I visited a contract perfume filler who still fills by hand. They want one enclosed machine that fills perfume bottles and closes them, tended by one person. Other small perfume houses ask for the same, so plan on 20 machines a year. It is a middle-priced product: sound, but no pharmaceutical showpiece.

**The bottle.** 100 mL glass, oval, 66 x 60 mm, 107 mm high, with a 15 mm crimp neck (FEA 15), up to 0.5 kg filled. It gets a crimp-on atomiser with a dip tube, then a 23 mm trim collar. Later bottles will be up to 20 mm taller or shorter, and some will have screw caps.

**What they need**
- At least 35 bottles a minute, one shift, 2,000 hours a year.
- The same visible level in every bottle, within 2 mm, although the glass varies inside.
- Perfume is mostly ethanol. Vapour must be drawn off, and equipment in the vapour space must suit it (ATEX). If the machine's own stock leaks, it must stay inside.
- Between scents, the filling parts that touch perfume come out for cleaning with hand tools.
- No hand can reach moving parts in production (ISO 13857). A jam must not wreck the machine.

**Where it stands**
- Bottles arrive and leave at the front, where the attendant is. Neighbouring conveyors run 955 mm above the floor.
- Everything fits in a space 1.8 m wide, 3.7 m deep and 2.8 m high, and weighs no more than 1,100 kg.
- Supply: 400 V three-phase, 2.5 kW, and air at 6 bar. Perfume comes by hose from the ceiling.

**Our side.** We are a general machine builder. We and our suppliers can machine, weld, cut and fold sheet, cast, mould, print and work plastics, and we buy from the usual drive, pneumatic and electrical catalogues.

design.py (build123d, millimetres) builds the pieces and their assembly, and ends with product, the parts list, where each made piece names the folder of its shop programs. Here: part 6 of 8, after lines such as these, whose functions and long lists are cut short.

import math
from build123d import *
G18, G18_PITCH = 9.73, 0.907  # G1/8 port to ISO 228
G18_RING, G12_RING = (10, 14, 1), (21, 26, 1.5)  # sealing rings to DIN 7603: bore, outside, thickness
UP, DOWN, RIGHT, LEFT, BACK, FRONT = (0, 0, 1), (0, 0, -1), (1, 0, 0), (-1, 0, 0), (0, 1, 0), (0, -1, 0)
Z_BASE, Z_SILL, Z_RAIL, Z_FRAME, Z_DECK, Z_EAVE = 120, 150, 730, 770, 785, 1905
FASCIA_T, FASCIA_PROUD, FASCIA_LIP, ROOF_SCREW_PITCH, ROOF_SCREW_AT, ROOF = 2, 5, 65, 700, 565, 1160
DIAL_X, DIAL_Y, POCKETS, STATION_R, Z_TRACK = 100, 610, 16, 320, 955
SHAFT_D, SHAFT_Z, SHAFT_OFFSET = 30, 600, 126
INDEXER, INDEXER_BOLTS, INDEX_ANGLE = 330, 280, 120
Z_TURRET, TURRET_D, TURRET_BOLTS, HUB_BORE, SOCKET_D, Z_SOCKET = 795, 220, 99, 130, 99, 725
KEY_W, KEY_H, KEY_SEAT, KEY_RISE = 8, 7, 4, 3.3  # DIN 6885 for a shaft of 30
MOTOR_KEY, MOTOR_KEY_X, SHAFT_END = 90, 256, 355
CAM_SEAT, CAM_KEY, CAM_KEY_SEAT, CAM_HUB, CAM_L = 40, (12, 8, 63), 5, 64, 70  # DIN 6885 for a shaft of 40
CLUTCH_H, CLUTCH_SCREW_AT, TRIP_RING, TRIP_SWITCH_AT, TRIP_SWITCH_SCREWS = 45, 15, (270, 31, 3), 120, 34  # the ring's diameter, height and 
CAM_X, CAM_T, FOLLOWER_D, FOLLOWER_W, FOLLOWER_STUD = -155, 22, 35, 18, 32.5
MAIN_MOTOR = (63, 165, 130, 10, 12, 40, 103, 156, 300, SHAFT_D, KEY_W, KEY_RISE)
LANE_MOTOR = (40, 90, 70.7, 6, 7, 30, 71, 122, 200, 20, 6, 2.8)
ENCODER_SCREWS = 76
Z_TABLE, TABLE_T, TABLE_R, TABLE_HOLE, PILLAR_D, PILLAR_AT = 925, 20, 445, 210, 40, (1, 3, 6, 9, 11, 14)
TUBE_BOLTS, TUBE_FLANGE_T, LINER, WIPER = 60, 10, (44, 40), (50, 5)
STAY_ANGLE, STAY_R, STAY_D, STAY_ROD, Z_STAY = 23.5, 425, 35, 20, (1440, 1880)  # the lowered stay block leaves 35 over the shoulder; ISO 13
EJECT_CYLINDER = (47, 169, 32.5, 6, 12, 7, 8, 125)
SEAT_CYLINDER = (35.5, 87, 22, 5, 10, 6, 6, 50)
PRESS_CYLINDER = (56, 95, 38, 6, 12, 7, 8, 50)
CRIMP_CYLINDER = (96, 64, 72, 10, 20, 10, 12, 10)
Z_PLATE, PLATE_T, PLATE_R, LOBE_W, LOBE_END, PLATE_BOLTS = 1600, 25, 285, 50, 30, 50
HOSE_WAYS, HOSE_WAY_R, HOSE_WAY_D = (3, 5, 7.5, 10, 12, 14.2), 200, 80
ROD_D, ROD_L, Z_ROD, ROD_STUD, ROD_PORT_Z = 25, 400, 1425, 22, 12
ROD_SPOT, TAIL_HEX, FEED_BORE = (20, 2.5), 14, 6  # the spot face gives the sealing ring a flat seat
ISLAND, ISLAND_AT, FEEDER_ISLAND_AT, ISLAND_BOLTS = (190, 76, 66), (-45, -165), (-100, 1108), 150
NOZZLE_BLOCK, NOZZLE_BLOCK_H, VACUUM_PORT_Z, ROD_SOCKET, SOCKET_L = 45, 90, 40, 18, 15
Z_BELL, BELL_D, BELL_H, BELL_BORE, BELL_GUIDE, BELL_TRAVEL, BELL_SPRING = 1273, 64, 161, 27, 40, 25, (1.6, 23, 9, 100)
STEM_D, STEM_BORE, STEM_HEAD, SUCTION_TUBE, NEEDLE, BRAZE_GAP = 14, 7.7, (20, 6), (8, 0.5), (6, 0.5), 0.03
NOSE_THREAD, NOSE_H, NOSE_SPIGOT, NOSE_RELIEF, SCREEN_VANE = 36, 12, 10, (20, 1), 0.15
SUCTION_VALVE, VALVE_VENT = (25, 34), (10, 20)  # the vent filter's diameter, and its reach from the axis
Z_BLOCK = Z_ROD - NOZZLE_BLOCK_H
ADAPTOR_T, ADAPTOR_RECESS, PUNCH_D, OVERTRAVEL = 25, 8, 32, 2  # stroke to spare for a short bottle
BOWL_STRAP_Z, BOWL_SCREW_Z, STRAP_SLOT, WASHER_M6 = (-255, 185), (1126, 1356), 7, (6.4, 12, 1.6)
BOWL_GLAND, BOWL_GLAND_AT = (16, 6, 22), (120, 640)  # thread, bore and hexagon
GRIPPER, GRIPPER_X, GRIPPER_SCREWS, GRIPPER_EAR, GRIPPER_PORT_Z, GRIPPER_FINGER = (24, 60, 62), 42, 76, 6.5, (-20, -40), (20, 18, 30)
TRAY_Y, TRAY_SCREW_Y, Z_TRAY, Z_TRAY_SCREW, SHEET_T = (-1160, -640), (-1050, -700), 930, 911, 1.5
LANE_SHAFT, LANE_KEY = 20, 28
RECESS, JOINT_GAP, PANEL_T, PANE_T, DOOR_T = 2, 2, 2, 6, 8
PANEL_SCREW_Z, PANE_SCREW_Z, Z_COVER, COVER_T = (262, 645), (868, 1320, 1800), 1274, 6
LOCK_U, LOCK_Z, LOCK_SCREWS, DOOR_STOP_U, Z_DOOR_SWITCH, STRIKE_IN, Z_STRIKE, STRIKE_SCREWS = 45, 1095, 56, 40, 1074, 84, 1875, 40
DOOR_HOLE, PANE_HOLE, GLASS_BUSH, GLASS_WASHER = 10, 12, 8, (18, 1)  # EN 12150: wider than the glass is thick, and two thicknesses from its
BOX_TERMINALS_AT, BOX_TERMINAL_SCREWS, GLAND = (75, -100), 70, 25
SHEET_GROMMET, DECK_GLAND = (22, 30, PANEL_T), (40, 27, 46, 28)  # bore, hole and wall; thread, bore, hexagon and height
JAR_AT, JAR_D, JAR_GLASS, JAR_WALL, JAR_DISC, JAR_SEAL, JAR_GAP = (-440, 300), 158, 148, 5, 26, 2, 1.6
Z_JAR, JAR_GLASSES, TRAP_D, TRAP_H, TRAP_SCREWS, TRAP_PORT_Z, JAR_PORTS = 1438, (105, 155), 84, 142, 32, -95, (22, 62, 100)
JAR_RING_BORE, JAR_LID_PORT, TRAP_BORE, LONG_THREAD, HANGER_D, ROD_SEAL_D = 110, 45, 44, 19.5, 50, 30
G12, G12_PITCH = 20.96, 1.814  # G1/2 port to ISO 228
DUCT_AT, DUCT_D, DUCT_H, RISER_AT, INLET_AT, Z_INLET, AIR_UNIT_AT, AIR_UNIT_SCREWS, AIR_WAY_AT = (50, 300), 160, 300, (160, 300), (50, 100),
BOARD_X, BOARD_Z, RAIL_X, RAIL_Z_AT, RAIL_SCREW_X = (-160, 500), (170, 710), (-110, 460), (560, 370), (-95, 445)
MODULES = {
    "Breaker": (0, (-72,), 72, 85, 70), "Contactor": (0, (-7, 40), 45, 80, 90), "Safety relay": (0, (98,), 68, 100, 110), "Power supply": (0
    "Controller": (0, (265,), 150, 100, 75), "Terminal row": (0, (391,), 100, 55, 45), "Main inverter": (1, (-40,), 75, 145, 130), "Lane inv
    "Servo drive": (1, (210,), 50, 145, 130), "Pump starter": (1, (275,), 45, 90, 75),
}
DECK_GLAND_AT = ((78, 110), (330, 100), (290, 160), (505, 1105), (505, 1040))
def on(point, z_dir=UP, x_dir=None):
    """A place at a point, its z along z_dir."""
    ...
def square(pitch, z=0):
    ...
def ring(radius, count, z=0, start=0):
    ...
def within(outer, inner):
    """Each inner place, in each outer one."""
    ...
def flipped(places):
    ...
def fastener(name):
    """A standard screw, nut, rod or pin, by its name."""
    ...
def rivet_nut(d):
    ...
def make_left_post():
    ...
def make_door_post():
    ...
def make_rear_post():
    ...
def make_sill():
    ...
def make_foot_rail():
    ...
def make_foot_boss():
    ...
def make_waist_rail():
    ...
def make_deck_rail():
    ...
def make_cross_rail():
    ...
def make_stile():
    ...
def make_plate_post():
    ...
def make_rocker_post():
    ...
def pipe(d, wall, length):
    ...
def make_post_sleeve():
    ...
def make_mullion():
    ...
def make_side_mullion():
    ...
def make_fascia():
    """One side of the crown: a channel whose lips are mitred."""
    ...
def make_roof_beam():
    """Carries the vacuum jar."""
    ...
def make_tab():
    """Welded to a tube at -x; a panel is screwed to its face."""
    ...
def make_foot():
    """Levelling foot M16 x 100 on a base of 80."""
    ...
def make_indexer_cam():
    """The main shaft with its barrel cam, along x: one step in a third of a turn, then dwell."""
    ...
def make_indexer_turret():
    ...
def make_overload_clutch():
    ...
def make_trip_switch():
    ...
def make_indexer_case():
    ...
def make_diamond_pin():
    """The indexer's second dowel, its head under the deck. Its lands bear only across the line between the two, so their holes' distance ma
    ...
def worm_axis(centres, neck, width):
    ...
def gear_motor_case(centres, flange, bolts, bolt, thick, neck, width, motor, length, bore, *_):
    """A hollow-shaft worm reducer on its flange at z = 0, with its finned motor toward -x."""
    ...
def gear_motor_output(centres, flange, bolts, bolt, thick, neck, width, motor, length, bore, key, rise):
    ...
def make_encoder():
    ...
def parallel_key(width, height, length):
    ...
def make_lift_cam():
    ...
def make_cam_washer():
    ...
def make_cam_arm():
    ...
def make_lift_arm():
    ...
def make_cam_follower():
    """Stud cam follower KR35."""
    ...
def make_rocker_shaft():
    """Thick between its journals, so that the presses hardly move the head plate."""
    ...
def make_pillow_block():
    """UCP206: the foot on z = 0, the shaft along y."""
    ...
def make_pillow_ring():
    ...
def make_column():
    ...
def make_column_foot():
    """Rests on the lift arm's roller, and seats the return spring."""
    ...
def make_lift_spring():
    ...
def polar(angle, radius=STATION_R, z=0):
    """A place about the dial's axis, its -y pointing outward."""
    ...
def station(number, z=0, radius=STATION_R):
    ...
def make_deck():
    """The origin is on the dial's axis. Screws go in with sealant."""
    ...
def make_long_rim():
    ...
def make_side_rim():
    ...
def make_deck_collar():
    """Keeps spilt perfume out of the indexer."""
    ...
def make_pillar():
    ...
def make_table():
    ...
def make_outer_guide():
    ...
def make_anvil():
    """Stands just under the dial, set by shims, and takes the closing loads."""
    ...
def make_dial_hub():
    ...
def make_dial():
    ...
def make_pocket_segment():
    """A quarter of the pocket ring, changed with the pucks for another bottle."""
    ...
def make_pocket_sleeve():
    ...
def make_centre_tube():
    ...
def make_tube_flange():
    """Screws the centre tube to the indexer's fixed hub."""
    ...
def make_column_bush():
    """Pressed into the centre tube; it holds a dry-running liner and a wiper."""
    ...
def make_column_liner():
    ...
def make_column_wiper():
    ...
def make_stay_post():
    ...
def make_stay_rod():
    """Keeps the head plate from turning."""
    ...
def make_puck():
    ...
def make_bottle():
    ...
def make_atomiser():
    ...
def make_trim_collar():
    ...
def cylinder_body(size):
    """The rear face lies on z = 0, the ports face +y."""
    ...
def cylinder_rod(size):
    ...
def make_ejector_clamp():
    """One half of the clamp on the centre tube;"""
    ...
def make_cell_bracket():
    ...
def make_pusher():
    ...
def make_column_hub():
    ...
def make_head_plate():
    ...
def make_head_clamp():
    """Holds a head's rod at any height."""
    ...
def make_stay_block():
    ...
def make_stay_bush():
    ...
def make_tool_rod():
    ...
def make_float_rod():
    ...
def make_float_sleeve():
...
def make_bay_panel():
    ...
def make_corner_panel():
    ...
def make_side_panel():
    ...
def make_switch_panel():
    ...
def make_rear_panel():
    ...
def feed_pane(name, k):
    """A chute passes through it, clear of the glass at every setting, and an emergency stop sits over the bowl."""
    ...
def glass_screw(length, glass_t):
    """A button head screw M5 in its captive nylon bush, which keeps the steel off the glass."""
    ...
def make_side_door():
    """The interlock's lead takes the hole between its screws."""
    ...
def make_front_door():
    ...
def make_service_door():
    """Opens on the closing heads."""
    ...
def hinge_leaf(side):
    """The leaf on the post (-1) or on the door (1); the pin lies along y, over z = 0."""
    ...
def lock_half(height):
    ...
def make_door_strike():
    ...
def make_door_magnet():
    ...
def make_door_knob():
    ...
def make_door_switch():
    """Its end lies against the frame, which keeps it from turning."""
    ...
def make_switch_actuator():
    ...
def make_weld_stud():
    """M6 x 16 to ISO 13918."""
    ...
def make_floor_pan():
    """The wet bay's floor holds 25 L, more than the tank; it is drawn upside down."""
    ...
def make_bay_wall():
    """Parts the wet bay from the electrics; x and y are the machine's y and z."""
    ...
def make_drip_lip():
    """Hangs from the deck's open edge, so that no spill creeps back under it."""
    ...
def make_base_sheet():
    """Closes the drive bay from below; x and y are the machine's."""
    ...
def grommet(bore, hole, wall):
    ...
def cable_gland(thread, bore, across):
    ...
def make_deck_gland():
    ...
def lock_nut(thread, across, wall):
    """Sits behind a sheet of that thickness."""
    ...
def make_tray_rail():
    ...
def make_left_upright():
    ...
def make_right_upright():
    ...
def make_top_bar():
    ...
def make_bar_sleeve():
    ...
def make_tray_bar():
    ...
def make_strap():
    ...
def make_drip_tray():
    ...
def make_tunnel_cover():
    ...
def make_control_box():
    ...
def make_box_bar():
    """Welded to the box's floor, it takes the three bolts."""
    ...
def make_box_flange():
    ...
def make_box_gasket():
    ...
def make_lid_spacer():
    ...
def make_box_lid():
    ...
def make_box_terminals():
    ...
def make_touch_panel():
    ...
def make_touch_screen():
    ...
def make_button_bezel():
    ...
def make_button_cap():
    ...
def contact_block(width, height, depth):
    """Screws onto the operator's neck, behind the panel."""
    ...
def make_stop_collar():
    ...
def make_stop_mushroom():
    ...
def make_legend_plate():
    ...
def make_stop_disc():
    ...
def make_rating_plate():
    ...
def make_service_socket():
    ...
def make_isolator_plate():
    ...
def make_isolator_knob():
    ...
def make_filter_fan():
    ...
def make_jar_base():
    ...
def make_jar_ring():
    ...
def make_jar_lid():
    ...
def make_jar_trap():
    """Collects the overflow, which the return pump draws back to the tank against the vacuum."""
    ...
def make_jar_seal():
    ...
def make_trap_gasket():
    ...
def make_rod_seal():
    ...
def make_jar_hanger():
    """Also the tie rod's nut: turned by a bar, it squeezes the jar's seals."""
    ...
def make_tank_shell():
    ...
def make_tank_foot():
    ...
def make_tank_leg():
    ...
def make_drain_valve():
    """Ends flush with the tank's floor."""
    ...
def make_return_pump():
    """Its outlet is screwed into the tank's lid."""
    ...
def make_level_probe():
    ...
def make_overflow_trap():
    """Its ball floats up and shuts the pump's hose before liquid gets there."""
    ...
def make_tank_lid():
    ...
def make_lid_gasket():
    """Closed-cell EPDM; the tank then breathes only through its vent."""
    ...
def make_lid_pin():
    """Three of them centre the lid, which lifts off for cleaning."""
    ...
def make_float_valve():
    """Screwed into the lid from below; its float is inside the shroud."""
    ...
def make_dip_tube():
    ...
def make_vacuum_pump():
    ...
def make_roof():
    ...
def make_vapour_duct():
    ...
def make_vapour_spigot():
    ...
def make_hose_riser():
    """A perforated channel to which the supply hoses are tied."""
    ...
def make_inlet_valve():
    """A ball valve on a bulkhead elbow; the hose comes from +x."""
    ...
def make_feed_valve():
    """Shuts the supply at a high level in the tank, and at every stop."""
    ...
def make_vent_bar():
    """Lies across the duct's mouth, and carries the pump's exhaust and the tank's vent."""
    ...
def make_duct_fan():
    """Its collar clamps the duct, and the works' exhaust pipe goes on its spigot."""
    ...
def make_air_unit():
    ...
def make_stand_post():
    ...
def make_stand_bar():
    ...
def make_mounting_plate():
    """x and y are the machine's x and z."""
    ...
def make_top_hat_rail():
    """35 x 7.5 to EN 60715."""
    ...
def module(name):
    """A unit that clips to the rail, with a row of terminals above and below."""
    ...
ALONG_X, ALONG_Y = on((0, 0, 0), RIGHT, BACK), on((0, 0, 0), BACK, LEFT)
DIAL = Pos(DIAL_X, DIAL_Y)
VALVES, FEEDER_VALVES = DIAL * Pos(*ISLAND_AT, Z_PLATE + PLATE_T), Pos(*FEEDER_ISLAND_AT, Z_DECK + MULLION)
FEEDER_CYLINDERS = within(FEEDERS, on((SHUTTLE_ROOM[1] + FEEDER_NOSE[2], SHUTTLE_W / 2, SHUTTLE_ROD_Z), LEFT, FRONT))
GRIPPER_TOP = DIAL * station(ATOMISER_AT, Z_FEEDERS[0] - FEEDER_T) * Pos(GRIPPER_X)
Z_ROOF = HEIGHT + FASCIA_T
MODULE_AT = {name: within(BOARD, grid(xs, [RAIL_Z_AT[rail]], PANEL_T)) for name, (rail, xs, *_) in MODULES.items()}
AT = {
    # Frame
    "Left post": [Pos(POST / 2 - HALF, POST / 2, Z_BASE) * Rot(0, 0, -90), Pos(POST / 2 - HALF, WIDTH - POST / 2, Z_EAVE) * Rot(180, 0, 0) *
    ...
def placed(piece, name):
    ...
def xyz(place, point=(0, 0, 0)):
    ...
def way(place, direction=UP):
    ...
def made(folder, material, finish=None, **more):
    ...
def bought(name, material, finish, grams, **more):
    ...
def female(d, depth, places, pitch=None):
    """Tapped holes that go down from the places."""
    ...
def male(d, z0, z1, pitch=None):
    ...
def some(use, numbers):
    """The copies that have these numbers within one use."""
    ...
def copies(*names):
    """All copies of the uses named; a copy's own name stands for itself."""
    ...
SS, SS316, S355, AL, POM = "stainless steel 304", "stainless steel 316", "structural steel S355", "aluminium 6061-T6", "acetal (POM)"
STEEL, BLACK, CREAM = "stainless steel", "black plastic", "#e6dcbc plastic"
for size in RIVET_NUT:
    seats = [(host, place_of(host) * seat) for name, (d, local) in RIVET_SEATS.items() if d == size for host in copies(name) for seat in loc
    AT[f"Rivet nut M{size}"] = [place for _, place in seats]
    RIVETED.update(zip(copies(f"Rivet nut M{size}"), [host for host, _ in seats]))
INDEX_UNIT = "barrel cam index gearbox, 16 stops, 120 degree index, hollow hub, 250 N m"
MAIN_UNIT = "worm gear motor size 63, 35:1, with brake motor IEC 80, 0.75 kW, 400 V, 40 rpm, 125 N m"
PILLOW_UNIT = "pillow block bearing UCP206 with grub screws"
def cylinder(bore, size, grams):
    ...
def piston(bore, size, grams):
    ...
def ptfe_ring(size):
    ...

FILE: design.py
def in_bush(length, glass_t):
    return bought(f"stainless button head screw M5 x {length} with captive flanged nylon bush", SS, STEEL, round(1.8 + 0.12 * length, 1), threads=male(5, GLASS_WASHER[1] - length, -glass_t))


HINGE_UNIT, PANEL_UNIT = "black polyamide hinge 64 x 60, stainless pin", "resistive touch panel 7 inch, 24 V 8 W, cut-out 192 x 138"
BUTTON_UNIT, STOP_UNIT = "push button 22 mm, momentary, 1 NO + 1 NC, 24 V", "emergency stop 22 mm, 40 mm head, twist release, 2 NC, ATEX"
ISOLATOR_UNIT, SOCKET_UNIT = "main isolator switch 400 V 20 A, three poles, lockable", "Ethernet panel socket 22 mm with cap"
GLAND_UNIT, DECK_GLAND_UNIT = "cable gland M25 with cord clamp and lock nut", "cable gland M40, IP68, long thread, with multi-cable insert, seal and lock nut"
BOWL_GLAND_UNIT = "cable gland M16 with lock nut"
NECK, NECK_NUT = male(22, -14, 0, 1.5), female(22, 14, [Pos(0, 0, -PANEL_T)], 1.5)
LOCK_THREADS = female(5, 12, flipped(ring(LOCK_SCREWS / 2, 2, 0, 90)))
FRAME_TUBES = ["Strap", "Tray rail", "Left upright", "Right upright", "Top bar", "Tray bar"]
# Each door: its glass, its hinges' numbers, and what it carries outside, with the screws
DOORS = {
    "left front door": ("Side door-1", (1, 2, 3), "Door interlock-1", some("Interlock screw", (1, 2))),
    "left rear door": ("Side door-2", (4, 5, 6), "Interlock actuator-1", some("Interlock screw", (3, 4))),
    "front door": ("Front door-1", (7, 8), "Door knob-1", ["Knob screw-1"]),
    "right door": ("Service door-1", (9, 10), "Door knob-2", ["Knob screw-2"]),
    "rear door": ("Service door-2", (11, 12), "Door knob-3", ["Knob screw-3"]),
}
# What each door carries inside: its strike, and the actuator of its switch on the frame
ACTUATORS = copies("Top actuator", "Switch actuator")
INSIDE = {name: [f"Door strike-{k + 1}", *([ACTUATORS[k - 1]] if k else [])] for k, name in enumerate(DOORS)}


def hinge_screws(name, numbers):
    return some(name, [2 * k + n for k in numbers for n in (-1, 0)])


def rubber(size, grams):
    return bought(f"rubber grommet {size}", "rubber EPDM", "black rubber", grams)


def clip_on(name, colour, grams):
    return bought(f"{name}, with DIN rail clip", "PC-ABS V0", f"{colour} plastic", grams)


INLET_UNIT = "stainless ball valve G1/2 on a bulkhead elbow, with hose tail and clip"


def lead(d, finish, *stops):
    """A cable or hose. A stop is a point, or a port whose z points into the lead; (body, stop) if it isn't on the frame."""
    through = []
    for k, stop in enumerate(stops):
        body, at = stop if isinstance(stop, tuple) and isinstance(stop[0], str) else ("frame", stop)
        through.append([body, xyz(at), way(at, DOWN if k else UP)] if isinstance(at, Location) else [body, [round(v, 1) for v in at]])
    return {"d": d, "finish": finish, "through": through}


def lifted(*stops):
    return [("head lift", stop) for stop in stops]


def terminal(name, number, upper=True, copy=0):
    _, _, width, height, depth = MODULES[name]
    return MODULE_AT[name][copy] * Pos(10 * number - 5 * (width // 10 - 1), (height / 2 - 8) * (1 if upper else -1), depth - 18)


def jumper(d, finish, a, b):
    """From terminal to terminal, in front of the modules."""
    span = b.position - a.position
    turn = min(0.25, 25 / span.length)
    return lead(d, finish, a, *[(p.X, LOOM_Y, p.Z) for p in (a.position + span * share for share in (turn, 0.5, 1 - turn))], b)


def loom(a, *then):
    """Leaves a terminal for the run over or under the modules."""
    x, _, z = a.position
    z += 45 if z > RAIL_Z_AT[0] else -45
    return a, (x + 15, LOOM_Y, z), *then


def motor_box(place, size):
    return place * worm_axis(size[0], size[5], size[6]) * on((size[7] / 2 + 38, 0, 35 + 0.3 * size[7]), RIGHT)


def through_deck(number, dx=0, dy=0):
    x, y = DECK_GLAND_AT[number]
    return [(x + dx, y + dy, z) for z in (Z_FRAME - 40, Z_FRAME - 5, Z_DECK + 15, Z_DECK + DECK_GLAND[3] + 8)]


def rear_run(number, dx=0, dy=0):
    """Along the right side, up through the deck and on to the roof."""
    x, y = DECK_GLAND_AT[number]
    return (480, 100, 660 + dy), (550 + dx, 230, 650 + dy), (550 + dx, y - 200, 640 + dy), (x + dx, y + dy - 25, 670), *through_deck(number, dx, dy), (x + dx, y + dy, 1000)


def head_loop(y):
    """From under the roof down to the head plate, with slack for its stroke."""
    return (490, 900, 1985), (400, y + 90, 2005), (425, y, 1950), (468, y, 1875), (476, y, 1745), (425, y, 1668)


def nose(place):
    return place * Pos(0, 0, 20)


def about_dial(angle, radius, z):
    return xyz(DIAL * polar(angle, radius, z))


def valve(number, side, island=VALVES):
    return island * Pos(19 * number - 47.5, 15 * side, ISLAND[2])


def island_plug(number, island=VALVES):
    """The island's eight sockets, four at each end."""
    return island * Pos((-88, -68, 68, 88)[number // 2], 28 if number % 2 else -28, 30)


def down_the_way(port, side, hose_way):
    """From the island, over the head plate and down one of its holes."""
    x, y, _ = port.position
    hole = [xyz(DIAL * station(hose_way, height, HOSE_WAY_R) * Pos(10 * side)) for height in (1690, Z_PLATE - 20)]
    return lifted(port, (x + (hole[0][0] - x) / 5, y + (hole[0][1] - y) / 5, 1746), (x + (hole[0][0] - x) * 0.8, y + (hole[0][1] - y) * 0.8, 1741), *hole)


def reed_switch(cylinder_at, size):
    return cylinder_at * on((size[0] / 2 - 4, 0, size[1] / 2), RIGHT)


def behind(place, x, y, depth):
    return place * on((x, y, -depth), DOWN)


LOOM_Y, Z_OVER, Z_UNDER = 68, 670, 245  # the wiring's plane, and its runs over and under the modules
POWER, SIGNAL, SERVO_LEAD, EARTH, AIR, HOSE = "black rubber", "grey plastic", "#d2622a plastic", "#7fae2a plastic", "#2f6fc0 plastic", "#d8dcdf plastic"
TANK_TAILS, VENT_NOSES = [nose(p) for p in AT["Tank tail"]], [nose(p) for p in AT["Vent tail"]]
DOOR_SWITCHES = within(AT["Top switch"] + AT["Door switch"], Pos(35, 0, 25))
FEEDER_REEDS = [*within(FEEDER_CYLINDERS, on((0, -5.65, -33), FRONT)), GRIPPER_TOP * on((0, -GRIPPER[1] / 2, -30), FRONT)]
SUCTION_TAILS = within(AT["Suction valve"], Pos(0, 0, SUCTION_VALVE[1]))
COIL_PLUG = on((-SUCTION_VALVE[0] / 2, -STATION_R - NOZZLE_BLOCK / 2 - 25, Z_BLOCK + VACUUM_PORT_Z), LEFT)
AIR_UNIT, HOSE_TIE, CEILING = Pos(*AIR_UNIT_AT, Z_ROOF), (1250, 100, 2345), (1500, 100, 2440)


if __name__ == "__main__":
    assembly = Compound(children=[
        *placed(make_left_post(), "Left post"),  # Left post
        *placed(make_door_post(), "Door post"),  # Door post
        *placed(make_rear_post(), "Rear post"),  # Rear post
        *placed(make_sill(), "Sill"),  # Sill
        *placed(make_foot_rail(), "Foot rail"),  # Foot rail
        *placed(make_foot_boss(), "Foot boss"),  # Foot boss
        *placed(make_waist_rail(), "Waist rail"),  # Waist rail
        *placed(make_deck_rail(), "Deck rail"),  # Deck rail
        *placed(make_cross_rail(), "Cross rail"),  # Cross rail
        *placed(make_stile(), "Stile"),  # Stile
        *placed(make_plate_post(), "Plate post"),  # Plate post
        *placed(make_rocker_post(), "Rocker post"),  # Rocker post
        *placed(make_mullion(), "Mullion"),  # Mullion
        *placed(make_side_mullion(), "Side mullion"),  # Side mullion
        *placed(make_fascia(), "Fascia"),  # Fascia
        *placed(make_roof_beam(), "Roof beam"),  # Roof beam
        *placed(make_foot(), "Foot"),  # Foot
        *placed(fastener("ISO4035 M16"), "Foot nut"),  # Foot nut
        *placed(make_indexer_case(), "Indexer case"),  # Indexer case
        *placed(make_indexer_cam(), "Indexer cam"),  # Indexer cam
        *placed(make_indexer_turret(), "Indexer turret"),  # Indexer turret
        *placed(fastener("ISO4762 M10x30"), "Cap screw M10x30"),  # Cap screw M10x30
        *placed(fastener("ISO2338 10x30"), "Indexer dowel"),  # Indexer dowel
        *placed(make_diamond_pin(), "Diamond pin"),  # Diamond pin
        *placed(gear_motor_case(*MAIN_MOTOR), "Main gear motor"),  # Main gear motor
        *placed(gear_motor_output(*MAIN_MOTOR), "Main gear output"),  # Main gear output
        *placed(fastener("ISO4017 M10x25"), "Main motor bolt"),  # Main motor bolt
        *placed(parallel_key(KEY_W, KEY_H, MOTOR_KEY), "Long key"),  # Long key
        *placed(make_encoder(), "Encoder"),  # Encoder
        *placed(fastener("ISO4762 M4x10"), "Encoder screw"),  # Encoder screw

        *placed(make_lift_cam(), "Lift cam"),  # Lift cam
        *placed(make_cam_washer(), "Cam washer"),  # Cam washer
        *placed(fastener("ISO4762 M10x25"), "Cam screw"),  # Cam screw
        *placed(parallel_key(*CAM_KEY), "Short key"),  # Short key
        *placed(make_rocker_shaft(), "Rocker shaft"),  # Rocker shaft
        *placed(make_cam_arm(), "Cam arm"),  # Cam arm
        *placed(make_lift_arm(), "Lift arm"),  # Lift arm
        *placed(make_cam_follower(), "Cam follower"),  # Cam follower
        *placed(fastener("ISO4035 M16x1.5"), "Follower nut"),  # Follower nut
        *placed(make_pillow_block(), "Pillow block"),  # Pillow block
        *placed(make_pillow_ring(), "Pillow ring"),  # Pillow ring
        *placed(fastener("ISO4026 M6x6"), "Pillow set screw"),  # Pillow set screw
        *placed(make_post_sleeve(), "Post sleeve"),  # Post sleeve
        *placed(fastener("ISO4017 M16x100"), "Pillow bolt"),  # Pillow bolt
        *placed(fastener("ISO4032 M16"), "Pillow nut"),  # Pillow nut
        *placed(make_column(), "Column"),  # Column
        *placed(make_column_foot(), "Column foot"),  # Column foot
        *placed(make_lift_spring(), "Lift spring"),  # Lift spring
        *placed(make_deck(), "Deck"),  # Deck
        *placed(fastener("ISO7380 M6x30"), "Deck screw"),  # Deck screw
        *placed(make_long_rim(), "Long rim"),  # Long rim
        *placed(make_side_rim(), "Side rim"),  # Side rim
        *placed(make_deck_collar(), "Deck collar"),  # Deck collar
        *placed(fastener("ISO4762 M5x30"), "Deck collar screw"),  # Deck collar screw
        *placed(make_pillar(), "Pillar"),  # Pillar
        *placed(make_table(), "Table"),  # Table
        *placed(fastener("ISO4762 M10x150"), "Table screw"),  # Table screw
        *placed(fastener("ISO2338 16x160"), "Table dowel"),  # Table dowel
        *placed(make_outer_guide(), "Outer guide"),  # Outer guide
        *placed(make_pocket_sleeve(), "Guide sleeve"),  # Guide sleeve
        *placed(fastener("ISO7380 M6x25"), "Button screw M6x25"),  # Button screw M6x25
        *placed(make_anvil(), "Anvil"),  # Anvil
        *placed(fastener("ISO4762 M8x20"), "Cap screw M8x20"),  # Cap screw M8x20
        *placed(make_overload_clutch(), "Overload clutch"),  # Overload clutch
        *placed(fastener("ISO4762 M8x45"), "Clutch screw"),  # Clutch screw
        *placed(make_trip_switch(), "Trip switch"),  # Trip switch
        *placed(fastener("ISO4762 M5x16"), "Cap screw M5x16"),  # Cap screw M5x16
        *placed(make_dial_hub(), "Dial hub"),  # Dial hub
        *placed(fastener("ISO4762 M8x30"), "Cap screw M8x30"),  # Cap screw M8x30
        *placed(fastener("ISO2338 8x24"), "Hub dowel"),  # Hub dowel
        *placed(make_dial(), "Dial"),  # Dial
        *placed(make_pocket_segment(), "Pocket segment"),  # Pocket segment
        *placed(make_pocket_sleeve(), "Pocket sleeve"),  # Pocket sleeve
        *placed(make_centre_tube(), "Centre tube"),  # Centre tube
        *placed(make_tube_flange(), "Tube flange"),  # Tube flange
        *placed(fastener("ISO4762 M6x20"), "Cap screw M6x20"),  # Cap screw M6x20
        *placed(make_column_bush(), "Column bush"),  # Column bush
        *placed(make_column_liner(), "Column liner"),  # Column liner
        *placed(make_column_wiper(), "Column wiper"),  # Column wiper
        *placed(make_stay_post(), "Stay post"),  # Stay post
        *placed(fastener("ISO4762 M10x40"), "Cap screw M10x40"),  # Cap screw M10x40
        *placed(make_stay_rod(), "Stay rod"),  # Stay rod
        *placed(make_ejector_clamp(), "Ejector clamp"),  # Ejector clamp
        *placed(fastener("ISO4762 M8x50"), "Ejector clamp screw"),  # Ejector clamp screw
        *placed(cylinder_body(EJECT_CYLINDER), "Ejector cylinder"),  # Ejector cylinder
        *placed(cylinder_rod(EJECT_CYLINDER), "Ejector rod"),  # Ejector rod
        *placed(make_pusher(), "Pusher"),  # Pusher
        *placed(make_cell_bracket(), "Cell bracket"),  # Cell bracket
        *placed(make_photocell(), "Pocket photocell"),  # Pocket photocell
        *placed(fastener("ISO7380 M5x25"), "Puck cell screw"),  # Puck cell screw
        *placed(fastener("ISO7380 M5x12"), "Bottle cell screw"),  # Bottle cell screw
        *placed(make_puck(), "Puck"),  # Puck
        *placed(make_bottle(), "Bottle"),  # Bottle
        *placed(make_atomiser(), "Atomiser"),  # Atomiser
        *placed(make_trim_collar(), "Trim collar"),  # Trim collar
        *placed(make_column_hub(), "Column hub"),  # Column hub
        *placed(fastener("ISO4762 M12x45"), "Column screw"),  # Column screw
        *placed(make_head_plate(), "Head plate"),  # Head plate
        *placed(fastener("ISO4762 M8x40"), "Cap screw M8x40"),  # Cap screw M8x40
        *placed(make_head_clamp(), "Head clamp"),  # Head clamp
        *placed(fastener("ISO4762 M6x35"), "Pinch screw"),  # Pinch screw
        *placed(make_stay_block(), "Stay block"),  # Stay block
        *placed(make_stay_bush(), "Stay bush"),  # Stay bush
        *placed(fastener("ISO4762 M6x40"), "Cap screw M6x40"),  # Cap screw M6x40
        *placed(make_valve_island(), "Valve island"),  # Valve island
        *placed(fastener("ISO4762 M6x45"), "Cap screw M6x45"),  # Cap screw M6x45
        *placed(fastener("ISO4762 M6x70"), "Deck island screw"),  # Deck island screw
        *placed(make_nozzle_rod(), "Nozzle rod"),  # Nozzle rod
        *placed(make_needle(), "Needle"),  # Needle
        *placed(make_needle_hub(), "Needle hub"),  # Needle hub
        *placed(make_drip_screen(), "Drip screen"),  # Drip screen
        *placed(make_nozzle_block(), "Nozzle block"),  # Nozzle block
        *placed(make_nozzle_stem(), "Nozzle stem"),  # Nozzle stem
        *placed(o_ring(11, 1.5), "Plug seal"),  # Plug seal
        *placed(fastener("ISO4026 M5x16"), "Plug screw"),  # Plug screw
        *placed(make_suction_tube(), "Suction tube"),  # Suction tube
        *placed(make_bell(), "Bell"),  # Bell
        *placed(make_bell_nose(), "Bell nose"),  # Bell nose
        *placed(make_mouth_seal(), "Mouth seal"),  # Mouth seal
        *placed(make_seal_washer(), "Seal washer"),  # Seal washer
        *placed(o_ring(SUCTION_TUBE[0], 1.5), "Tube seal"),  # Tube seal
        *placed(make_bell_spring(), "Bell spring"),  # Bell spring
        *placed(fitting(G18, TAIL_HEX, 8, FEED_BORE), "Nozzle tail"),  # Nozzle tail
        *placed(flat_ring(*G18_RING), "Port ring"),  # Port ring
        *placed(make_suction_valve(), "Suction valve"),  # Suction valve
        *placed(make_dust_filter(), "Dust filter"),  # Dust filter
        *placed(make_tool_rod(), "Tool rod"),  # Tool rod
        *placed(make_float_rod(), "Float rod"),  # Float rod
        *placed(make_float_sleeve(), "Float sleeve"),  # Float sleeve
        *placed(make_float_spring(), "Float spring"),  # Float spring
        *placed(fastener("ISO2338 8x40"), "Float pin"),  # Float pin
        *placed(make_rod_collar(), "Rod collar"),  # Rod collar
        *placed(make_seat_adaptor(), "Seat adaptor"),  # Seat adaptor
        *placed(fastener("ISO4762 M5x25"), "Seat adaptor screw"),  # Seat adaptor screw
        *placed(cylinder_body(SEAT_CYLINDER), "Seat cylinder"),  # Seat cylinder
        *placed(cylinder_rod(SEAT_CYLINDER), "Seat rod"),  # Seat rod
        *placed(make_seat_punch(), "Seat punch"),  # Seat punch
        *placed(fastener("ISO4762 M6x30"), "Seat punch screw"),  # Seat punch screw
        *placed(make_press_adaptor(), "Press adaptor"),  # Press adaptor
        *placed(fastener("ISO4762 M6x35"), "Press adaptor screw"),  # Press adaptor screw
        *placed(cylinder_body(PRESS_CYLINDER), "Press cylinder"),  # Press cylinder
        *placed(cylinder_rod(PRESS_CYLINDER), "Press rod"),  # Press rod
        *placed(make_punch(), "Punch"),  # Punch
        *placed(make_crimp_adaptor(), "Crimp adaptor"),  # Crimp adaptor
        *placed(cylinder_body(CRIMP_CYLINDER), "Crimp cylinder"),  # Crimp cylinder
        *placed(cylinder_rod(CRIMP_CYLINDER), "Crimp rod"),  # Crimp rod
        *placed(make_crimp_housing(), "Crimp housing"),  # Crimp housing
        *placed(make_crimp_sleeve(), "Crimp sleeve"),  # Crimp sleeve
        *placed(make_closing_ring(), "Closing ring"),  # Closing ring
        *placed(make_ring_nut(), "Ring nut"),  # Ring nut
        *placed(make_collet(), "Collet"),  # Collet
        *placed(make_crimp_core(), "Crimp core"),  # Crimp core
        *placed(make_core_holder(), "Core holder"),  # Core holder
        *placed(fastener("ISO4035 M12"), "Core nut"),  # Core nut
        *placed(fastener("ISO2338 8x60"), "Cross pin"),  # Cross pin
        *placed(make_spindle_yoke(), "Spindle yoke"),  # Spindle yoke
        *placed(fastener("ISO4032 M12"), "Yoke nut"),  # Yoke nut
        *placed(make_spindle_motor(), "Spindle motor"),  # Spindle motor
        *placed(make_spindle_shaft(), "Spindle shaft"),  # Spindle shaft
        *placed(make_chuck(), "Chuck"),  # Chuck
        *placed(make_chuck_liner(), "Chuck liner"),  # Chuck liner
        *placed(fastener("ISO4026 M6x10"), "Chuck set screw"),  # Chuck set screw
        *placed(fitting(G18, TAIL_HEX, 11, 6), "Air fitting"),  # Air fitting
        *placed(fitting(5, 8, 9, 2.5, 4), "Small air fitting"),  # Small air fitting
        *placed(make_atomiser_post(), "Atomiser post"),  # Atomiser post
        *placed(make_atomiser_plate(), "Atomiser plate"),  # Atomiser plate
        *placed(make_atomiser_chute(), "Atomiser chute"),  # Atomiser chute
        *placed(make_atomiser_shuttle(), "Atomiser shuttle"),  # Atomiser shuttle
        *placed(make_collar_post(), "Collar post"),  # Collar post
        *placed(make_collar_plate(), "Collar plate"),  # Collar plate
        *placed(make_collar_chute(), "Collar chute"),  # Collar chute
        *placed(make_collar_shuttle(), "Collar shuttle"),  # Collar shuttle
        *placed(make_shuttle_frame(), "Shuttle frame"),  # Shuttle frame
        *placed(make_feeder_cylinder(), "Feeder cylinder"),  # Feeder cylinder
        *placed(make_feeder_rod(), "Feeder rod"),  # Feeder rod
        *placed(make_gripper(), "Gripper"),  # Gripper
        *placed(make_gripper_finger(), "Gripper finger"),  # Gripper finger
        *placed(fastener("ISO4762 M5x12"), "Cap screw M5x12"),  # Cap screw M5x12
        *placed(make_inner_funnel(), "Inner funnel"),  # Inner funnel
        *placed(make_outer_funnel(), "Outer funnel"),  # Outer funnel
        *placed(fastener("ISO4762 M4x20"), "Funnel screw"),  # Funnel screw
        *placed(make_cell_lug(), "Cell lug"),  # Cell lug
        *placed(make_photocell(), "Collar photocell"),  # Collar photocell
        *placed(make_chute_photocell(), "Chute photocell"),  # Chute photocell
        *placed(make_chute_bridge(), "Chute bridge"),  # Chute bridge
        *placed(make_atomiser_shutter(), "Atomiser shutter"),  # Atomiser shutter
        *placed(make_collar_shutter(), "Collar shutter"),  # Collar shutter
        *placed(make_bowl_strap(), "Bowl strap"),  # Bowl strap
        *placed(flat_ring(*WASHER_M6), "Strap washer"),  # Strap washer
        *placed(make_bowl_arm(), "Bowl arm"),  # Bowl arm
        *placed(make_bowl_shelf(), "Bowl shelf"),  # Bowl shelf
        *placed(bowl(0), "Atomiser bowl"),  # Atomiser bowl
        *placed(bowl(1), "Collar bowl"),  # Collar bowl
        *placed(fastener("ISO7380 M6x12"), "Bowl screw"),  # Bowl screw
        *placed(make_infeed_left_side(), "Infeed left side"),  # Infeed left side
        *placed(make_infeed_right_side(), "Infeed right side"),  # Infeed right side
        *placed(make_outfeed_left_side(), "Outfeed left side"),  # Outfeed left side
        *placed(make_outfeed_right_side(), "Outfeed right side"),  # Outfeed right side
        *placed(make_bent_bed(), "Bent bed"),  # Bent bed
        *placed(make_long_bed(), "Long bed"),  # Long bed
        *placed(make_straight_bed(), "Straight bed"),  # Straight bed
        *placed(fastener("ISO7380 M5x20"), "Button screw M5x20"),  # Button screw M5x20
        *placed(make_return_pad(), "Return pad"),  # Return pad
        *placed(fastener("ISO7380 M5x12"), "Pad screw"),  # Pad screw
        *placed(make_return_guide(), "Return guide"),  # Return guide
        *placed(chain(True), "Infeed chain"),  # Infeed chain
        *placed(chain(False), "Outfeed chain"),  # Outfeed chain
        *placed(make_idler_axle(), "Idler axle"),  # Idler axle
        *placed(make_idler(), "Idler"),  # Idler
        *placed(make_dead_plate(), "Dead plate"),  # Dead plate
        *placed(make_guide_pin(), "Guide pin"),  # Guide pin
        *placed(fastener("ISO7380 M6x16"), "Axle screw"),  # Axle screw
        *placed(make_drive_guard(), "Drive guard"),  # Drive guard
        *placed(fastener("ISO7380 M5x16"), "Button screw M5x16"),  # Button screw M5x16
        *placed(make_infeed_cover(), "Infeed cover"),  # Infeed cover
        *placed(make_outfeed_cover(), "Outfeed cover"),  # Outfeed cover
        *placed(make_end_stop(), "End stop"),  # End stop
        *placed(fastener("ISO7380 M5x45"), "End stop screw"),  # End stop screw
        *placed(make_lane_shaft(), "Lane shaft"),  # Lane shaft
        *placed(parallel_key(6, 6, LANE_KEY), "Lane key"),  # Lane key
        *placed(make_sprocket(), "Sprocket"),  # Sprocket
        *placed(fastener("ISO4026 M6x10"), "Sprocket set screw"),  # Sprocket set screw
        *placed(make_lane_bearing(), "Lane bearing"),  # Lane bearing
        *placed(make_lane_ring(), "Lane ring"),  # Lane ring
        *placed(fastener("ISO4026 M6x6"), "Ring set screw"),  # Ring set screw
        *placed(gear_motor_case(*LANE_MOTOR), "Lane gear motor"),  # Lane gear motor
        *placed(gear_motor_output(*LANE_MOTOR), "Lane gear output"),  # Lane gear output
        *placed(fastener("ISO4017 M6x16"), "Lane motor bolt"),  # Lane motor bolt
        *placed(fastener("ISO4032 M6"), "Lane motor nut"),  # Lane motor nut
        *placed(fastener("ISO4017 M10x20"), "Lane bearing bolt"),  # Lane bearing bolt
        *placed(fastener("ISO4035 M10"), "Lane bearing nut"),  # Lane bearing nut
        *placed(make_jack_lug(), "Jack lug"),  # Jack lug
        *placed(fastener("ISO4762 M5x45"), "Jack screw"),  # Jack screw
        *placed(fastener("ISO4032 M5"), "Jack nut"),  # Jack nut
        *placed(make_lane_foot(), "Lane foot"),  # Lane foot
        *placed(fastener("ISO7380 M8x20"), "Lane foot screw"),  # Lane foot screw
        *placed(make_lane_post(), "Lane post"),  # Lane post
        *placed(make_lane_leg(), "Lane leg"),  # Lane leg
        *placed(make_foot(), "Leg foot"),  # Leg foot
        *placed(fastener("ISO4035 M16"), "Leg nut"),  # Leg nut
        *placed(fastener("ISO7380 M10x25"), "Leg screw"),  # Leg screw
        *placed(make_rail_strip(), "Rail strip"),  # Rail strip
        *placed(make_splice_plate(), "Splice plate"),  # Splice plate
        *placed(make_slot_block(), "Slot block"),  # Slot block
        *placed(fastener("ISO7380 M5x35"), "Button screw M5x35"),  # Button screw M5x35
        *placed(make_rail_clip(), "Rail clip"),  # Rail clip
        *placed(make_rail_bracket(), "Rail bracket"),  # Rail bracket
        *placed(make_guide_rail(), "Guide rail"),  # Guide rail
        *placed(make_guide_clip(), "Guide clip"),  # Guide clip
        *placed(fastener("ISO7380 M5x30"), "Button screw M5x30"),  # Button screw M5x30
        *placed(make_queue_photocell(), "Queue photocell"),  # Queue photocell
        *placed(make_parts_tray(), "Parts tray"),  # Parts tray
        *placed(make_parts_cup(), "Parts cup"),  # Parts cup
        *placed(make_tab(), "Tab"),  # Tab
        *placed(make_floor_pan(), "Floor pan"),  # Floor pan
        *placed(make_base_sheet(), "Base sheet"),  # Base sheet
        *placed(make_bay_wall(), "Bay wall"),  # Bay wall
        *placed(make_drip_lip(), "Drip lip"),  # Drip lip
        *placed(make_bay_panel(), "Bay panel"),  # Bay panel
        *placed(make_switch_panel(), "Switch panel"),  # Switch panel
        *placed(make_corner_panel(), "Corner panel"),  # Corner panel
        *placed(make_side_panel(), "Side panel"),  # Side panel
        *placed(make_rear_panel(), "Rear panel"),  # Rear panel
        *placed(fastener("ISO7380 M5x8"), "Panel screw"),  # Panel screw
        *placed(plain_sheet("Left pane"), "Left pane"),  # Left pane
        *placed(plain_sheet("Middle pane"), "Middle pane"),  # Middle pane
        *placed(feed_pane("Collar pane", 1), "Collar pane"),  # Collar pane
        *placed(feed_pane("Atomiser pane", 0), "Atomiser pane"),  # Atomiser pane
        *placed(glass_screw(12, PANE_T), "Pane screw"),  # Pane screw
        *placed(make_side_door(), "Side door"),  # Side door
        *placed(make_front_door(), "Front door"),  # Front door
        *placed(make_service_door(), "Service door"),  # Service door
        *placed(hinge_leaf(-1), "Hinge post leaf"),  # Hinge post leaf
        *placed(hinge_leaf(1), "Hinge door leaf"),  # Hinge door leaf
        *placed(glass_screw(16, DOOR_T), "Hinge door screw"),  # Hinge door screw
        *placed(lock_half(84), "Door interlock"),  # Door interlock
        *placed(lock_half(100), "Interlock actuator"),  # Interlock actuator
        *placed(glass_screw(20, DOOR_T), "Interlock screw"),  # Interlock screw
        *placed(make_door_strike(), "Door strike"),  # Door strike
        *placed(glass_screw(16, DOOR_T), "Strike screw"),  # Strike screw
        *placed(make_door_magnet(), "Door magnet"),  # Door magnet
        *placed(make_door_knob(), "Door knob"),  # Door knob
        *placed(glass_screw(16, DOOR_T), "Knob screw"),  # Knob screw
        *placed(make_switch_actuator(), "Switch actuator"),  # Switch actuator
        *placed(make_switch_actuator(), "Top actuator"),  # Top actuator
        *placed(make_door_switch(), "Door switch"),  # Door switch
        *placed(make_door_switch(), "Top switch"),  # Top switch
        *placed(make_isolator_plate(), "Isolator plate"),  # Isolator plate
        *placed(make_isolator_knob(), "Isolator knob"),  # Isolator knob
        *placed(contact_block(50, 60, 56), "Isolator contacts"),  # Isolator contacts
        *placed(cable_gland(GLAND, 13, 33), "Mains gland"),  # Mains gland
        *placed(lock_nut(GLAND, 33, PANEL_T), "Gland nut"),  # Gland nut
        *placed(cable_gland(*BOWL_GLAND), "Bowl gland"),  # Bowl gland
        *placed(lock_nut(BOWL_GLAND[0], BOWL_GLAND[2], PANEL_T), "Bowl gland nut"),  # Bowl gland nut
        *placed(make_filter_fan(), "Filter fan"),  # Filter fan
        *placed(fastener("ISO7380 M4x10"), "Button screw M4x10"),  # Button screw M4x10
        *placed(make_weld_stud(), "Weld stud"),  # Weld stud
        *placed(fastener("ISO4032 M6"), "Stud nut"),  # Stud nut
        *placed(make_strap(), "Strap"),  # Strap
        *placed(fastener("ISO7380 M6x30"), "Strap screw"),  # Strap screw
        *placed(make_tray_rail(), "Tray rail"),  # Tray rail
        *placed(make_left_upright(), "Left upright"),  # Left upright
        *placed(make_right_upright(), "Right upright"),  # Right upright
        *placed(make_top_bar(), "Top bar"),  # Top bar
        *placed(make_bar_sleeve(), "Bar sleeve"),  # Bar sleeve
        *placed(make_tray_bar(), "Tray bar"),  # Tray bar
        *placed(make_drip_tray(), "Drip tray"),  # Drip tray
        *placed(make_tab(), "Cover tab"),  # Cover tab
        *placed(make_tunnel_cover(), "Tunnel cover"),  # Tunnel cover
        *placed(glass_screw(12, COVER_T), "Cover screw"),  # Cover screw
        *placed(make_control_box(), "Control box"),  # Control box
        *placed(make_box_flange(), "Box flange"),  # Box flange
        *placed(make_box_gasket(), "Box gasket"),  # Box gasket
        *placed(make_lid_spacer(), "Lid spacer"),  # Lid spacer
        *placed(make_box_lid(), "Box lid"),  # Box lid
        *placed(fastener("ISO7380 M3x6"), "Lid edge screw"),  # Lid edge screw
        *placed(fastener("ISO4032 M3"), "Lid edge nut"),  # Lid edge nut
        *placed(make_box_bar(), "Box bar"),  # Box bar
        *placed(make_box_terminals(), "Box terminals"),  # Box terminals
        *placed(make_touch_panel(), "Touch panel"),  # Touch panel
        *placed(make_touch_screen(), "Touch screen"),  # Touch screen
        *placed(fastener("ISO4762 M3x6"), "Touch panel screw"),  # Touch panel screw
        *placed(make_legend_plate(), "Legend plate"),  # Legend plate
        *placed(make_button_bezel(), "Button bezel"),  # Button bezel
        *placed(make_button_cap(), "Red button"),  # Red button
        *placed(make_button_cap(), "Green button"),  # Green button
        *placed(make_button_cap(), "Amber button"),  # Amber button
        *placed(contact_block(30, 40, 50), "Button contacts"),  # Button contacts
        *placed(make_stop_disc(), "Stop disc"),  # Stop disc
        *placed(make_stop_collar(), "Stop collar"),  # Stop collar
        *placed(make_stop_mushroom(), "Stop mushroom"),  # Stop mushroom
        *placed(contact_block(30, 40, 50), "Stop contacts"),  # Stop contacts
        *placed(make_service_socket(), "Service socket"),  # Service socket
        *placed(contact_block(26, 30, 36), "Socket back"),  # Socket back
        *placed(make_rating_plate(), "Rating plate"),  # Rating plate
        *placed(make_jar_base(), "Jar base"),  # Jar base
        *placed(make_jar_trap(), "Jar trap"),  # Jar trap
        *placed(make_trap_gasket(), "Trap gasket"),  # Trap gasket
        *placed(make_jar_ring(), "Jar ring"),  # Jar ring
        *placed(make_jar_lid(), "Jar lid"),  # Jar lid
        *placed(pipe(JAR_GLASS, JAR_WALL, JAR_GLASSES[0]), "Lower glass"),  # Lower glass
        *placed(pipe(JAR_GLASS, JAR_WALL, JAR_GLASSES[1]), "Upper glass"),  # Upper glass
        *placed(make_jar_seal(), "Jar seal"),  # Jar seal
        *placed(make_rod_seal(), "Rod seal"),  # Rod seal
        *placed(fastener("ROD M10x355"), "Jar rod"),  # Jar rod
        *placed(make_jar_hanger(), "Jar hanger"),  # Jar hanger
        *placed(fitting(G18, TAIL_HEX, 8, 5, LONG_THREAD + G18_RING[2]), "Jar tail"),  # Jar tail
        *placed(fitting(G12, 27, 16, 12, LONG_THREAD - 1), "Drain tail"),  # Drain tail
        *placed(flat_ring(*G12_RING), "Drain ring"),  # Drain ring
        *placed(make_overflow_trap(), "Overflow trap"),  # Overflow trap
        *placed(make_level_probe(), "Level probe"),  # Level probe
        *placed(make_tank_foot(), "Tank foot"),  # Tank foot
        *placed(make_tank_leg(), "Tank leg"),  # Tank leg
        *placed(make_drain_valve(), "Drain valve"),  # Drain valve
        *placed(make_tank_shell(), "Tank shell"),  # Tank shell
        *placed(make_tank_lid(), "Tank lid"),  # Tank lid
        *placed(make_lid_gasket(), "Lid gasket"),  # Lid gasket
        *placed(make_dip_tube(), "Dip tube"),  # Dip tube
        *placed(make_lid_pin(), "Lid pin"),  # Lid pin
        *placed(fitting(G18, TAIL_HEX, 8, FEED_BORE), "Tank tail"),  # Tank tail
        *placed(make_return_pump(), "Return pump"),  # Return pump
        *placed(make_float_valve(), "Float valve"),  # Float valve
        *placed(make_vacuum_pump(), "Vacuum pump"),  # Vacuum pump
        *placed(fitting(G18, 13, 8, 5), "Pump tail"),  # Pump tail
        *placed(fitting(G18, 13, 8, 5), "Vent tail"),  # Vent tail
        *placed(make_roof(), "Roof"),  # Roof
        *placed(make_vapour_duct(), "Vapour duct"),  # Vapour duct
        *placed(make_vapour_spigot(), "Vapour spigot"),  # Vapour spigot
        *placed(make_vent_bar(), "Vent bar"),  # Vent bar
        *placed(make_duct_fan(), "Duct fan"),  # Duct fan
        *placed(make_hose_riser(), "Hose riser"),  # Hose riser
        *placed(make_inlet_valve(), "Inlet valve"),  # Inlet valve
        *placed(lock_nut(G12, 30, FASCIA_T), "Inlet nut"),  # Inlet nut
        *placed(make_feed_valve(), "Feed valve"),  # Feed valve
        *placed(make_air_unit(), "Air unit"),  # Air unit
        *placed(grommet(*SHEET_GROMMET), "Roof grommet"),  # Roof grommet
        *placed(grommet(*SHEET_GROMMET[:2], SHEET_T), "Box grommet"),  # Box grommet
        *placed(make_deck_gland(), "Deck gland"),  # Deck gland
        *placed(lock_nut(DECK_GLAND[0], DECK_GLAND[2], Z_DECK - Z_FRAME), "Deck gland nut"),  # Deck gland nut
        *placed(make_stand_post(), "Stand post"),  # Stand post
        *placed(make_stand_bar(), "Stand bar"),  # Stand bar
        *placed(fastener("ISO7380 M6x20"), "Stand bar screw"),  # Stand bar screw
        *placed(make_mounting_plate(), "Mounting plate"),  # Mounting plate
        *placed(fastener("ISO7380 M6x16"), "Mounting plate screw"),  # Mounting plate screw
        *placed(fastener("ISO4017 M6x20"), "Earth stud"),  # Earth stud
        *placed(fastener("ISO4032 M6"), "Earth nut"),  # Earth nut
        *placed(make_top_hat_rail(), "Top hat rail"),  # Top hat rail
        *placed(module("Breaker"), "Breaker"),  # Breaker
        *placed(module("Contactor"), "Contactor"),  # Contactor
        *placed(module("Safety relay"), "Safety relay"),  # Safety relay
        *placed(module("Power supply"), "Power supply"),  # Power supply
        *placed(module("Controller"), "Controller"),  # Controller
        *placed(module("Terminal row"), "Terminal row"),  # Terminal row
        *placed(module("Main inverter"), "Main inverter"),  # Main inverter
        *placed(module("Lane inverter"), "Lane inverter"),  # Lane inverter
        *placed(module("Servo drive"), "Servo drive"),  # Servo drive
        *placed(module("Pump starter"), "Pump starter"),  # Pump starter
        *placed(rivet_nut(5), "Rivet nut M5"),  # Rivet nut M5
        *placed(rivet_nut(6), "Rivet nut M6"),  # Rivet nut M6
    ])

    product = {
        "name": "Rotary perfume filling and closing monobloc",
        "yearly": 20,
        "pieces": {
            "Left post": made("left_post", SS),
            "Door post": made("door_post", SS),
            "Rear post": made("rear_post", SS),
            "Sill": made("sill", SS),
            "Foot rail": made("foot_rail", SS),
            "Foot boss": made("foot_boss", SS),
            "Waist rail": made("waist_rail", SS),
            "Deck rail": made("deck_rail", SS),
            "Cross rail": made("cross_rail", SS),
            "Stile": made("stile", SS),
            "Plate post": made("plate_post", SS),
            "Rocker post": made("rocker_post", SS),
            "Mullion": made("mullion", SS),
            "Side mullion": made("side_mullion", SS),
            "Fascia": made("fascia", SS),
            "Roof beam": made("roof_beam", SS),
            "Foot": bought("stainless levelling foot M16, base 80, 800 kg", SS, STEEL, 420, threads=male(16, 0, 100)),
            "Foot nut": {"bought": "ISO4035 M16", "finish": "stainless steel"},

            "Indexer case": bought(INDEX_UNIT, "cast iron", "#3d5a80 paint", 52000, threads=female(10, 22, square(INDEXER_BOLTS, Z_FRAME)) + female(6, 16, ring(TUBE_BOLTS, 4, Z_TURRET)) + female(10, 20, within(Pos(INDEXER / 2, SHAFT_OFFSET, SHAFT_Z) * ALONG_X, square(MAIN_MOTOR[2])))),
            "Indexer cam": bought(INDEX_UNIT, "case-hardening steel 16MnCr5", "bright steel", 13000, threads=female(10, 25, [on((CAM_X - DIAL_X + 1, 0, 0), LEFT)])),
            "Indexer turret": bought(INDEX_UNIT, "case-hardening steel 16MnCr5", "bright steel", 24000, threads=female(8, 20, ring(TURRET_BOLTS, 6, Z_TURRET, CLUTCH_SCREW_AT))),
            "Cap screw M10x30": {"bought": "ISO4762 M10x30", "finish": "stainless steel"},
            "Indexer dowel": {"bought": "ISO2338 10x30", "finish": "stainless steel"},
            "Diamond pin": bought("diamond locating pin, shank 6 m6 x 12, head 9.8 x 16.5", SS, STEEL, 9),
            "Main gear motor": bought(MAIN_UNIT, "aluminium", "#5b7fa6 paint", 19000, threads=female(4, 12, ring(ENCODER_SCREWS / 2, 2, MAIN_MOTOR[5] + MAIN_MOTOR[6], 90))),
            "Main gear output": bought(MAIN_UNIT, "steel C45", "steel", 2500),
            "Main motor bolt": {"bought": "ISO4017 M10x25", "finish": "stainless steel"},
            "Long key": bought("parallel key DIN6885 A 8 x 7 x 90, steel C45", "steel C45", "steel", 39),
            "Encoder": bought("hollow-shaft absolute encoder 58 mm, 24 V, 12 bit", "aluminium", "black paint", 300),
            "Encoder screw": {"bought": "ISO4762 M4x10", "finish": "stainless steel"},
            "Lift cam": made("lift_cam", "steel C45", "blackened steel"),
            "Cam washer": made("cam_washer", SS),
            "Cam screw": {"bought": "ISO4762 M10x25", "finish": "stainless steel"},
            "Short key": bought("parallel key DIN6885 A 12 x 8 x 63, steel C45", "steel C45", "steel", 46),
            "Rocker shaft": made("rocker_shaft", S355, "blackened steel"),
            "Cam arm": made("cam_arm", S355, "blackened steel"),
            "Lift arm": made("lift_arm", S355, "blackened steel"),
            "Cam follower": bought("stud cam follower KR35 with needle rollers", "bearing steel 100Cr6", "bright steel", 170, threads=male(16, -FOLLOWER_STUD, 17 - FOLLOWER_STUD, 1.5)),
            "Follower nut": {"bought": "ISO4035 M16x1.5", "finish": "stainless steel"},
            "Pillow block": bought(PILLOW_UNIT, "cast iron", "green paint", 1160),
            "Pillow ring": bought(PILLOW_UNIT, "bearing steel 100Cr6", "bright steel", 140, threads=female(6, 4.85, [on((19.85, 0, 18.5), RIGHT)])),
            "Pillow set screw": {"bought": "ISO4026 M6x6", "finish": "stainless steel"},
            "Post sleeve": made("post_sleeve", SS),
            "Pillow bolt": {"bought": "ISO4017 M16x100", "finish": "stainless steel"},
            "Pillow nut": {"bought": "ISO4032 M16", "finish": "stainless steel"},
            "Column": made("column", "hardened shaft steel", "chrome", threads=female(12, 28, [Rot(180, 0, 0)])),
            "Column foot": made("column_foot", "steel C45", "blackened steel", threads=male(12, -22, -4)),
            "Lift spring": made("lift_spring", "spring steel"),
            "Deck": made("deck", SS),
            "Deck screw": {"bought": "ISO7380 M6x30", "finish": "stainless steel"},
            "Long rim": made("long_rim", SS),
            "Side rim": made("side_rim", SS),
            "Deck collar": made("deck_collar", POM, BLACK),
            "Deck collar screw": {"bought": "ISO4762 M5x30", "finish": "stainless steel"},
            "Pillar": made("pillar", SS),
            "Table": made("table", AL, "aluminium"),
            "Table screw": {"bought": "ISO4762 M10x150", "finish": "stainless steel"},
            "Table dowel": {"bought": "ISO2338 16x160", "finish": "stainless steel"},
            "Outer guide": made("outer_guide", "HDPE", BLACK),
            "Guide sleeve": made("pocket_sleeve", SS),
            "Button screw M6x25": {"bought": "ISO7380 M6x25", "finish": "stainless steel"},
            "Anvil": made("anvil", "phosphor bronze"),
            "Cap screw M8x20": {"bought": "ISO4762 M8x20", "finish": "stainless steel"},
            "Overload clutch": bought("ball-detent overload clutch for a dial, 220 x 45, one position, set to 60 N m", "steel C45", "blackened steel", 8500, threads=female(8, 20, ring(TURRET_BOLTS, 6, CLUTCH_H))),
            "Clutch screw": {"bought": "ISO4762 M8x45", "finish": "stainless steel"},
            "Trip switch": bought("inductive proximity switch 20 x 20 on a foot, 24 V PNP, ATEX", "PA6", BLACK, 45),
            "Cap screw M5x16": {"bought": "ISO4762 M5x16", "finish": "stainless steel"},
            "Dial hub": made("dial_hub", AL, "aluminium"),
            "Cap screw M8x30": {"bought": "ISO4762 M8x30", "finish": "stainless steel"},
            "Hub dowel": {"bought": "ISO2338 8x24", "finish": "stainless steel"},
            "Dial": made("dial", AL, "aluminium"),
            "Pocket segment": made("pocket_segment", "HDPE", BLACK),
            "Pocket sleeve": made("pocket_sleeve", SS),
            "Centre tube": made("centre_tube", SS),
            "Tube flange": made("tube_flange", SS),
            "Cap screw M6x20": {"bought": "ISO4762 M6x20", "finish": "stainless steel"},
            "Column bush": made("column_bush", AL, "aluminium"),
            "Column liner": bought("wrapped composite bush 40 x 44 x 40, PTFE lined, runs dry", "mild steel S235", "zinc steel", 80),
            "Column wiper": bought("rod wiper 40 x 50 x 5, pressed in", "rubber NBR", "black rubber", 6),
            "Stay post": made("stay_post", SS, threads=female(12, 24, [Pos(0, 0, Z_STAY[0] - Z_TABLE)])),
            "Cap screw M10x40": {"bought": "ISO4762 M10x40", "finish": "stainless steel"},
            "Stay rod": made("stay_rod", SS, threads=male(12, -18, -4)),
            "Ejector clamp": made("ejector_clamp", AL, "aluminium"),
            "Ejector clamp screw": {"bought": "ISO4762 M8x50", "finish": "stainless steel"},
            "Ejector cylinder": cylinder(32, EJECT_CYLINDER, 520),
            "Ejector rod": piston(32, EJECT_CYLINDER, 120),
            "Pusher": made("pusher", AL, "aluminium"),
            "Cell bracket": made("cell_bracket", SS),
            "Pocket photocell": bought("photocell with background suppression, sees clear glass, 24 V PNP, ATEX", "ABS", "#d2622a plastic", 12, threads=female(5, 12, [Rot(180, 0, 0)])),
            "Puck cell screw": {"bought": "ISO7380 M5x25", "finish": "stainless steel"},
            "Bottle cell screw": {"bought": "ISO7380 M5x12", "finish": "stainless steel"},
            "Puck": made("puck", POM, CREAM),
            "Bottle": bought("perfume bottle 100 mL, crimp neck FEA 15", "glass", "clear", 254),
            "Atomiser": bought("crimp-on atomiser FEA 15 with dip tube", "PP", "aluminium", 4),
            "Trim collar": bought("trim collar for FEA 15", "aluminium", "chrome", 2, prop=True),
            "Column hub": made("column_hub", SS),
            "Column screw": {"bought": "ISO4762 M12x45", "finish": "stainless steel"},
            "Head plate": made("head_plate", AL, "aluminium"),
            "Cap screw M8x40": {"bought": "ISO4762 M8x40", "finish": "stainless steel"},
            "Head clamp": made("head_clamp", AL, "aluminium"),
            "Pinch screw": {"bought": "ISO4762 M6x35", "finish": "stainless steel"},
            "Stay block": made("stay_block", AL, "aluminium"),
            "Stay bush": bought("flanged plain bush 20 x 23 x 21.5, flange 30, plastic", "PA6", "grey plastic", 4),
            "Cap screw M6x40": {"bought": "ISO4762 M6x40", "finish": "stainless steel"},
            "Valve island": bought("valve island, six 5/2 valves with regulators, 24 V 1 W each, bus node, sixteen inputs and four outputs, IP65, ATEX", "aluminium", "#4a5058 plastic", 1200),
            "Cap screw M6x45": {"bought": "ISO4762 M6x45", "finish": "stainless steel"},
            "Deck island screw": {"bought": "ISO4762 M6x70", "finish": "stainless steel"},
            "Nozzle rod": made("nozzle_rod", SS316, STEEL),
            "Needle": made("needle", SS316, STEEL),
            "Needle hub": made("needle_hub", SS316, STEEL),
            "Drip screen": bought("stainless anti-drip cross vane insert 5 x 3 for a filling needle, 78% open", SS316, STEEL, 0.1),
            "Nozzle block": made("nozzle_block", SS316, STEEL),
            "Nozzle stem": made("nozzle_stem", SS316, STEEL),
            "Plug seal": {"bought": "ORING 11x1.5", "material": "rubber EPDM", "finish": "black rubber"},
            "Plug screw": {"bought": "ISO4026 M5x16", "finish": "stainless steel"},
            "Suction tube": made("suction_tube", SS316, STEEL),
            "Bell": made("bell", POM, CREAM, threads=female(NOSE_THREAD, NOSE_SPIGOT - 3, [on((0, 0, -BELL_H), DOWN)], 1.5)),
            "Bell nose": made("bell_nose", SS316, STEEL, threads=male(NOSE_THREAD, -6, -2, 1.5)),
            "Mouth seal": made("mouth_seal", "silicone", "white rubber"),
            "Seal washer": made("seal_washer", SS316, STEEL),
            "Tube seal": {"bought": "ORING 8x1.5", "material": "rubber EPDM", "finish": "black rubber"},
            "Bell spring": made("bell_spring", SS),
            "Nozzle tail": bought("stainless hose tail G1/8 x 8, bore 6", SS316, STEEL, 11, threads=male(G18, -6.3, 0)),
            "Port ring": ptfe_ring(G18_RING),
            "Suction valve": bought("in-line 3/2 solenoid valve G1/8, orifice 2.5, with hose tail, vent filter and captive seal, stainless, for vacuum, 24 V 2 W, ATEX", SS316, STEEL, 115, threads=male(G18, -6.3, 0)),
            "Dust filter": bought("exhaust filter G1/8, 5 micron", "PP", "white plastic", 14, threads=male(G18, -6.3, 0)),
            "Tool rod": made("tool_rod", SS, threads=male(12, -ROD_STUD, -4)),
            "Float rod": made("float_rod", SS),
            "Float sleeve": made("float_sleeve", "phosphor bronze", threads=male(12, -ROD_STUD, -4)),
            "Float spring": made("float_spring", SS),
            "Float pin": {"bought": "ISO2338 8x40", "finish": "stainless steel"},
            "Rod collar": bought("one-piece clamp collar 25 x 45 x 15 with its screw", "aluminium", "black paint", 48),
            "Seat adaptor": made("seat_adaptor", AL, "aluminium", threads=female(12, ADAPTOR_T, [Pos(0, 0, ADAPTOR_T)])),
            "Seat adaptor screw": {"bought": "ISO4762 M5x25", "finish": "stainless steel"},
            "Seat cylinder": cylinder(20, SEAT_CYLINDER, 192),
            "Seat rod": piston(20, SEAT_CYLINDER, 48),
            "Seat punch": made("seat_punch", "stainless steel 420", STEEL),
            "Seat punch screw": {"bought": "ISO4762 M6x30", "finish": "stainless steel"},
            "Press adaptor": made("press_adaptor", AL, "aluminium", threads=female(12, ADAPTOR_T, [Pos(0, 0, ADAPTOR_T)])),
            "Press adaptor screw": {"bought": "ISO4762 M6x35", "finish": "stainless steel"},
            "Press cylinder": cylinder(40, PRESS_CYLINDER, 520),
            "Press rod": piston(40, PRESS_CYLINDER, 75),
            "Punch": made("punch", "stainless steel 420", STEEL),
            "Crimp adaptor": made("crimp_adaptor", AL, "aluminium", threads=female(12, ADAPTOR_T, [Pos(0, 0, ADAPTOR_T)])),
            "Crimp cylinder": cylinder(80, CRIMP_CYLINDER, 1100),
            "Crimp rod": piston(80, CRIMP_CYLINDER, 125),
            "Crimp housing": made("crimp_housing", SS),
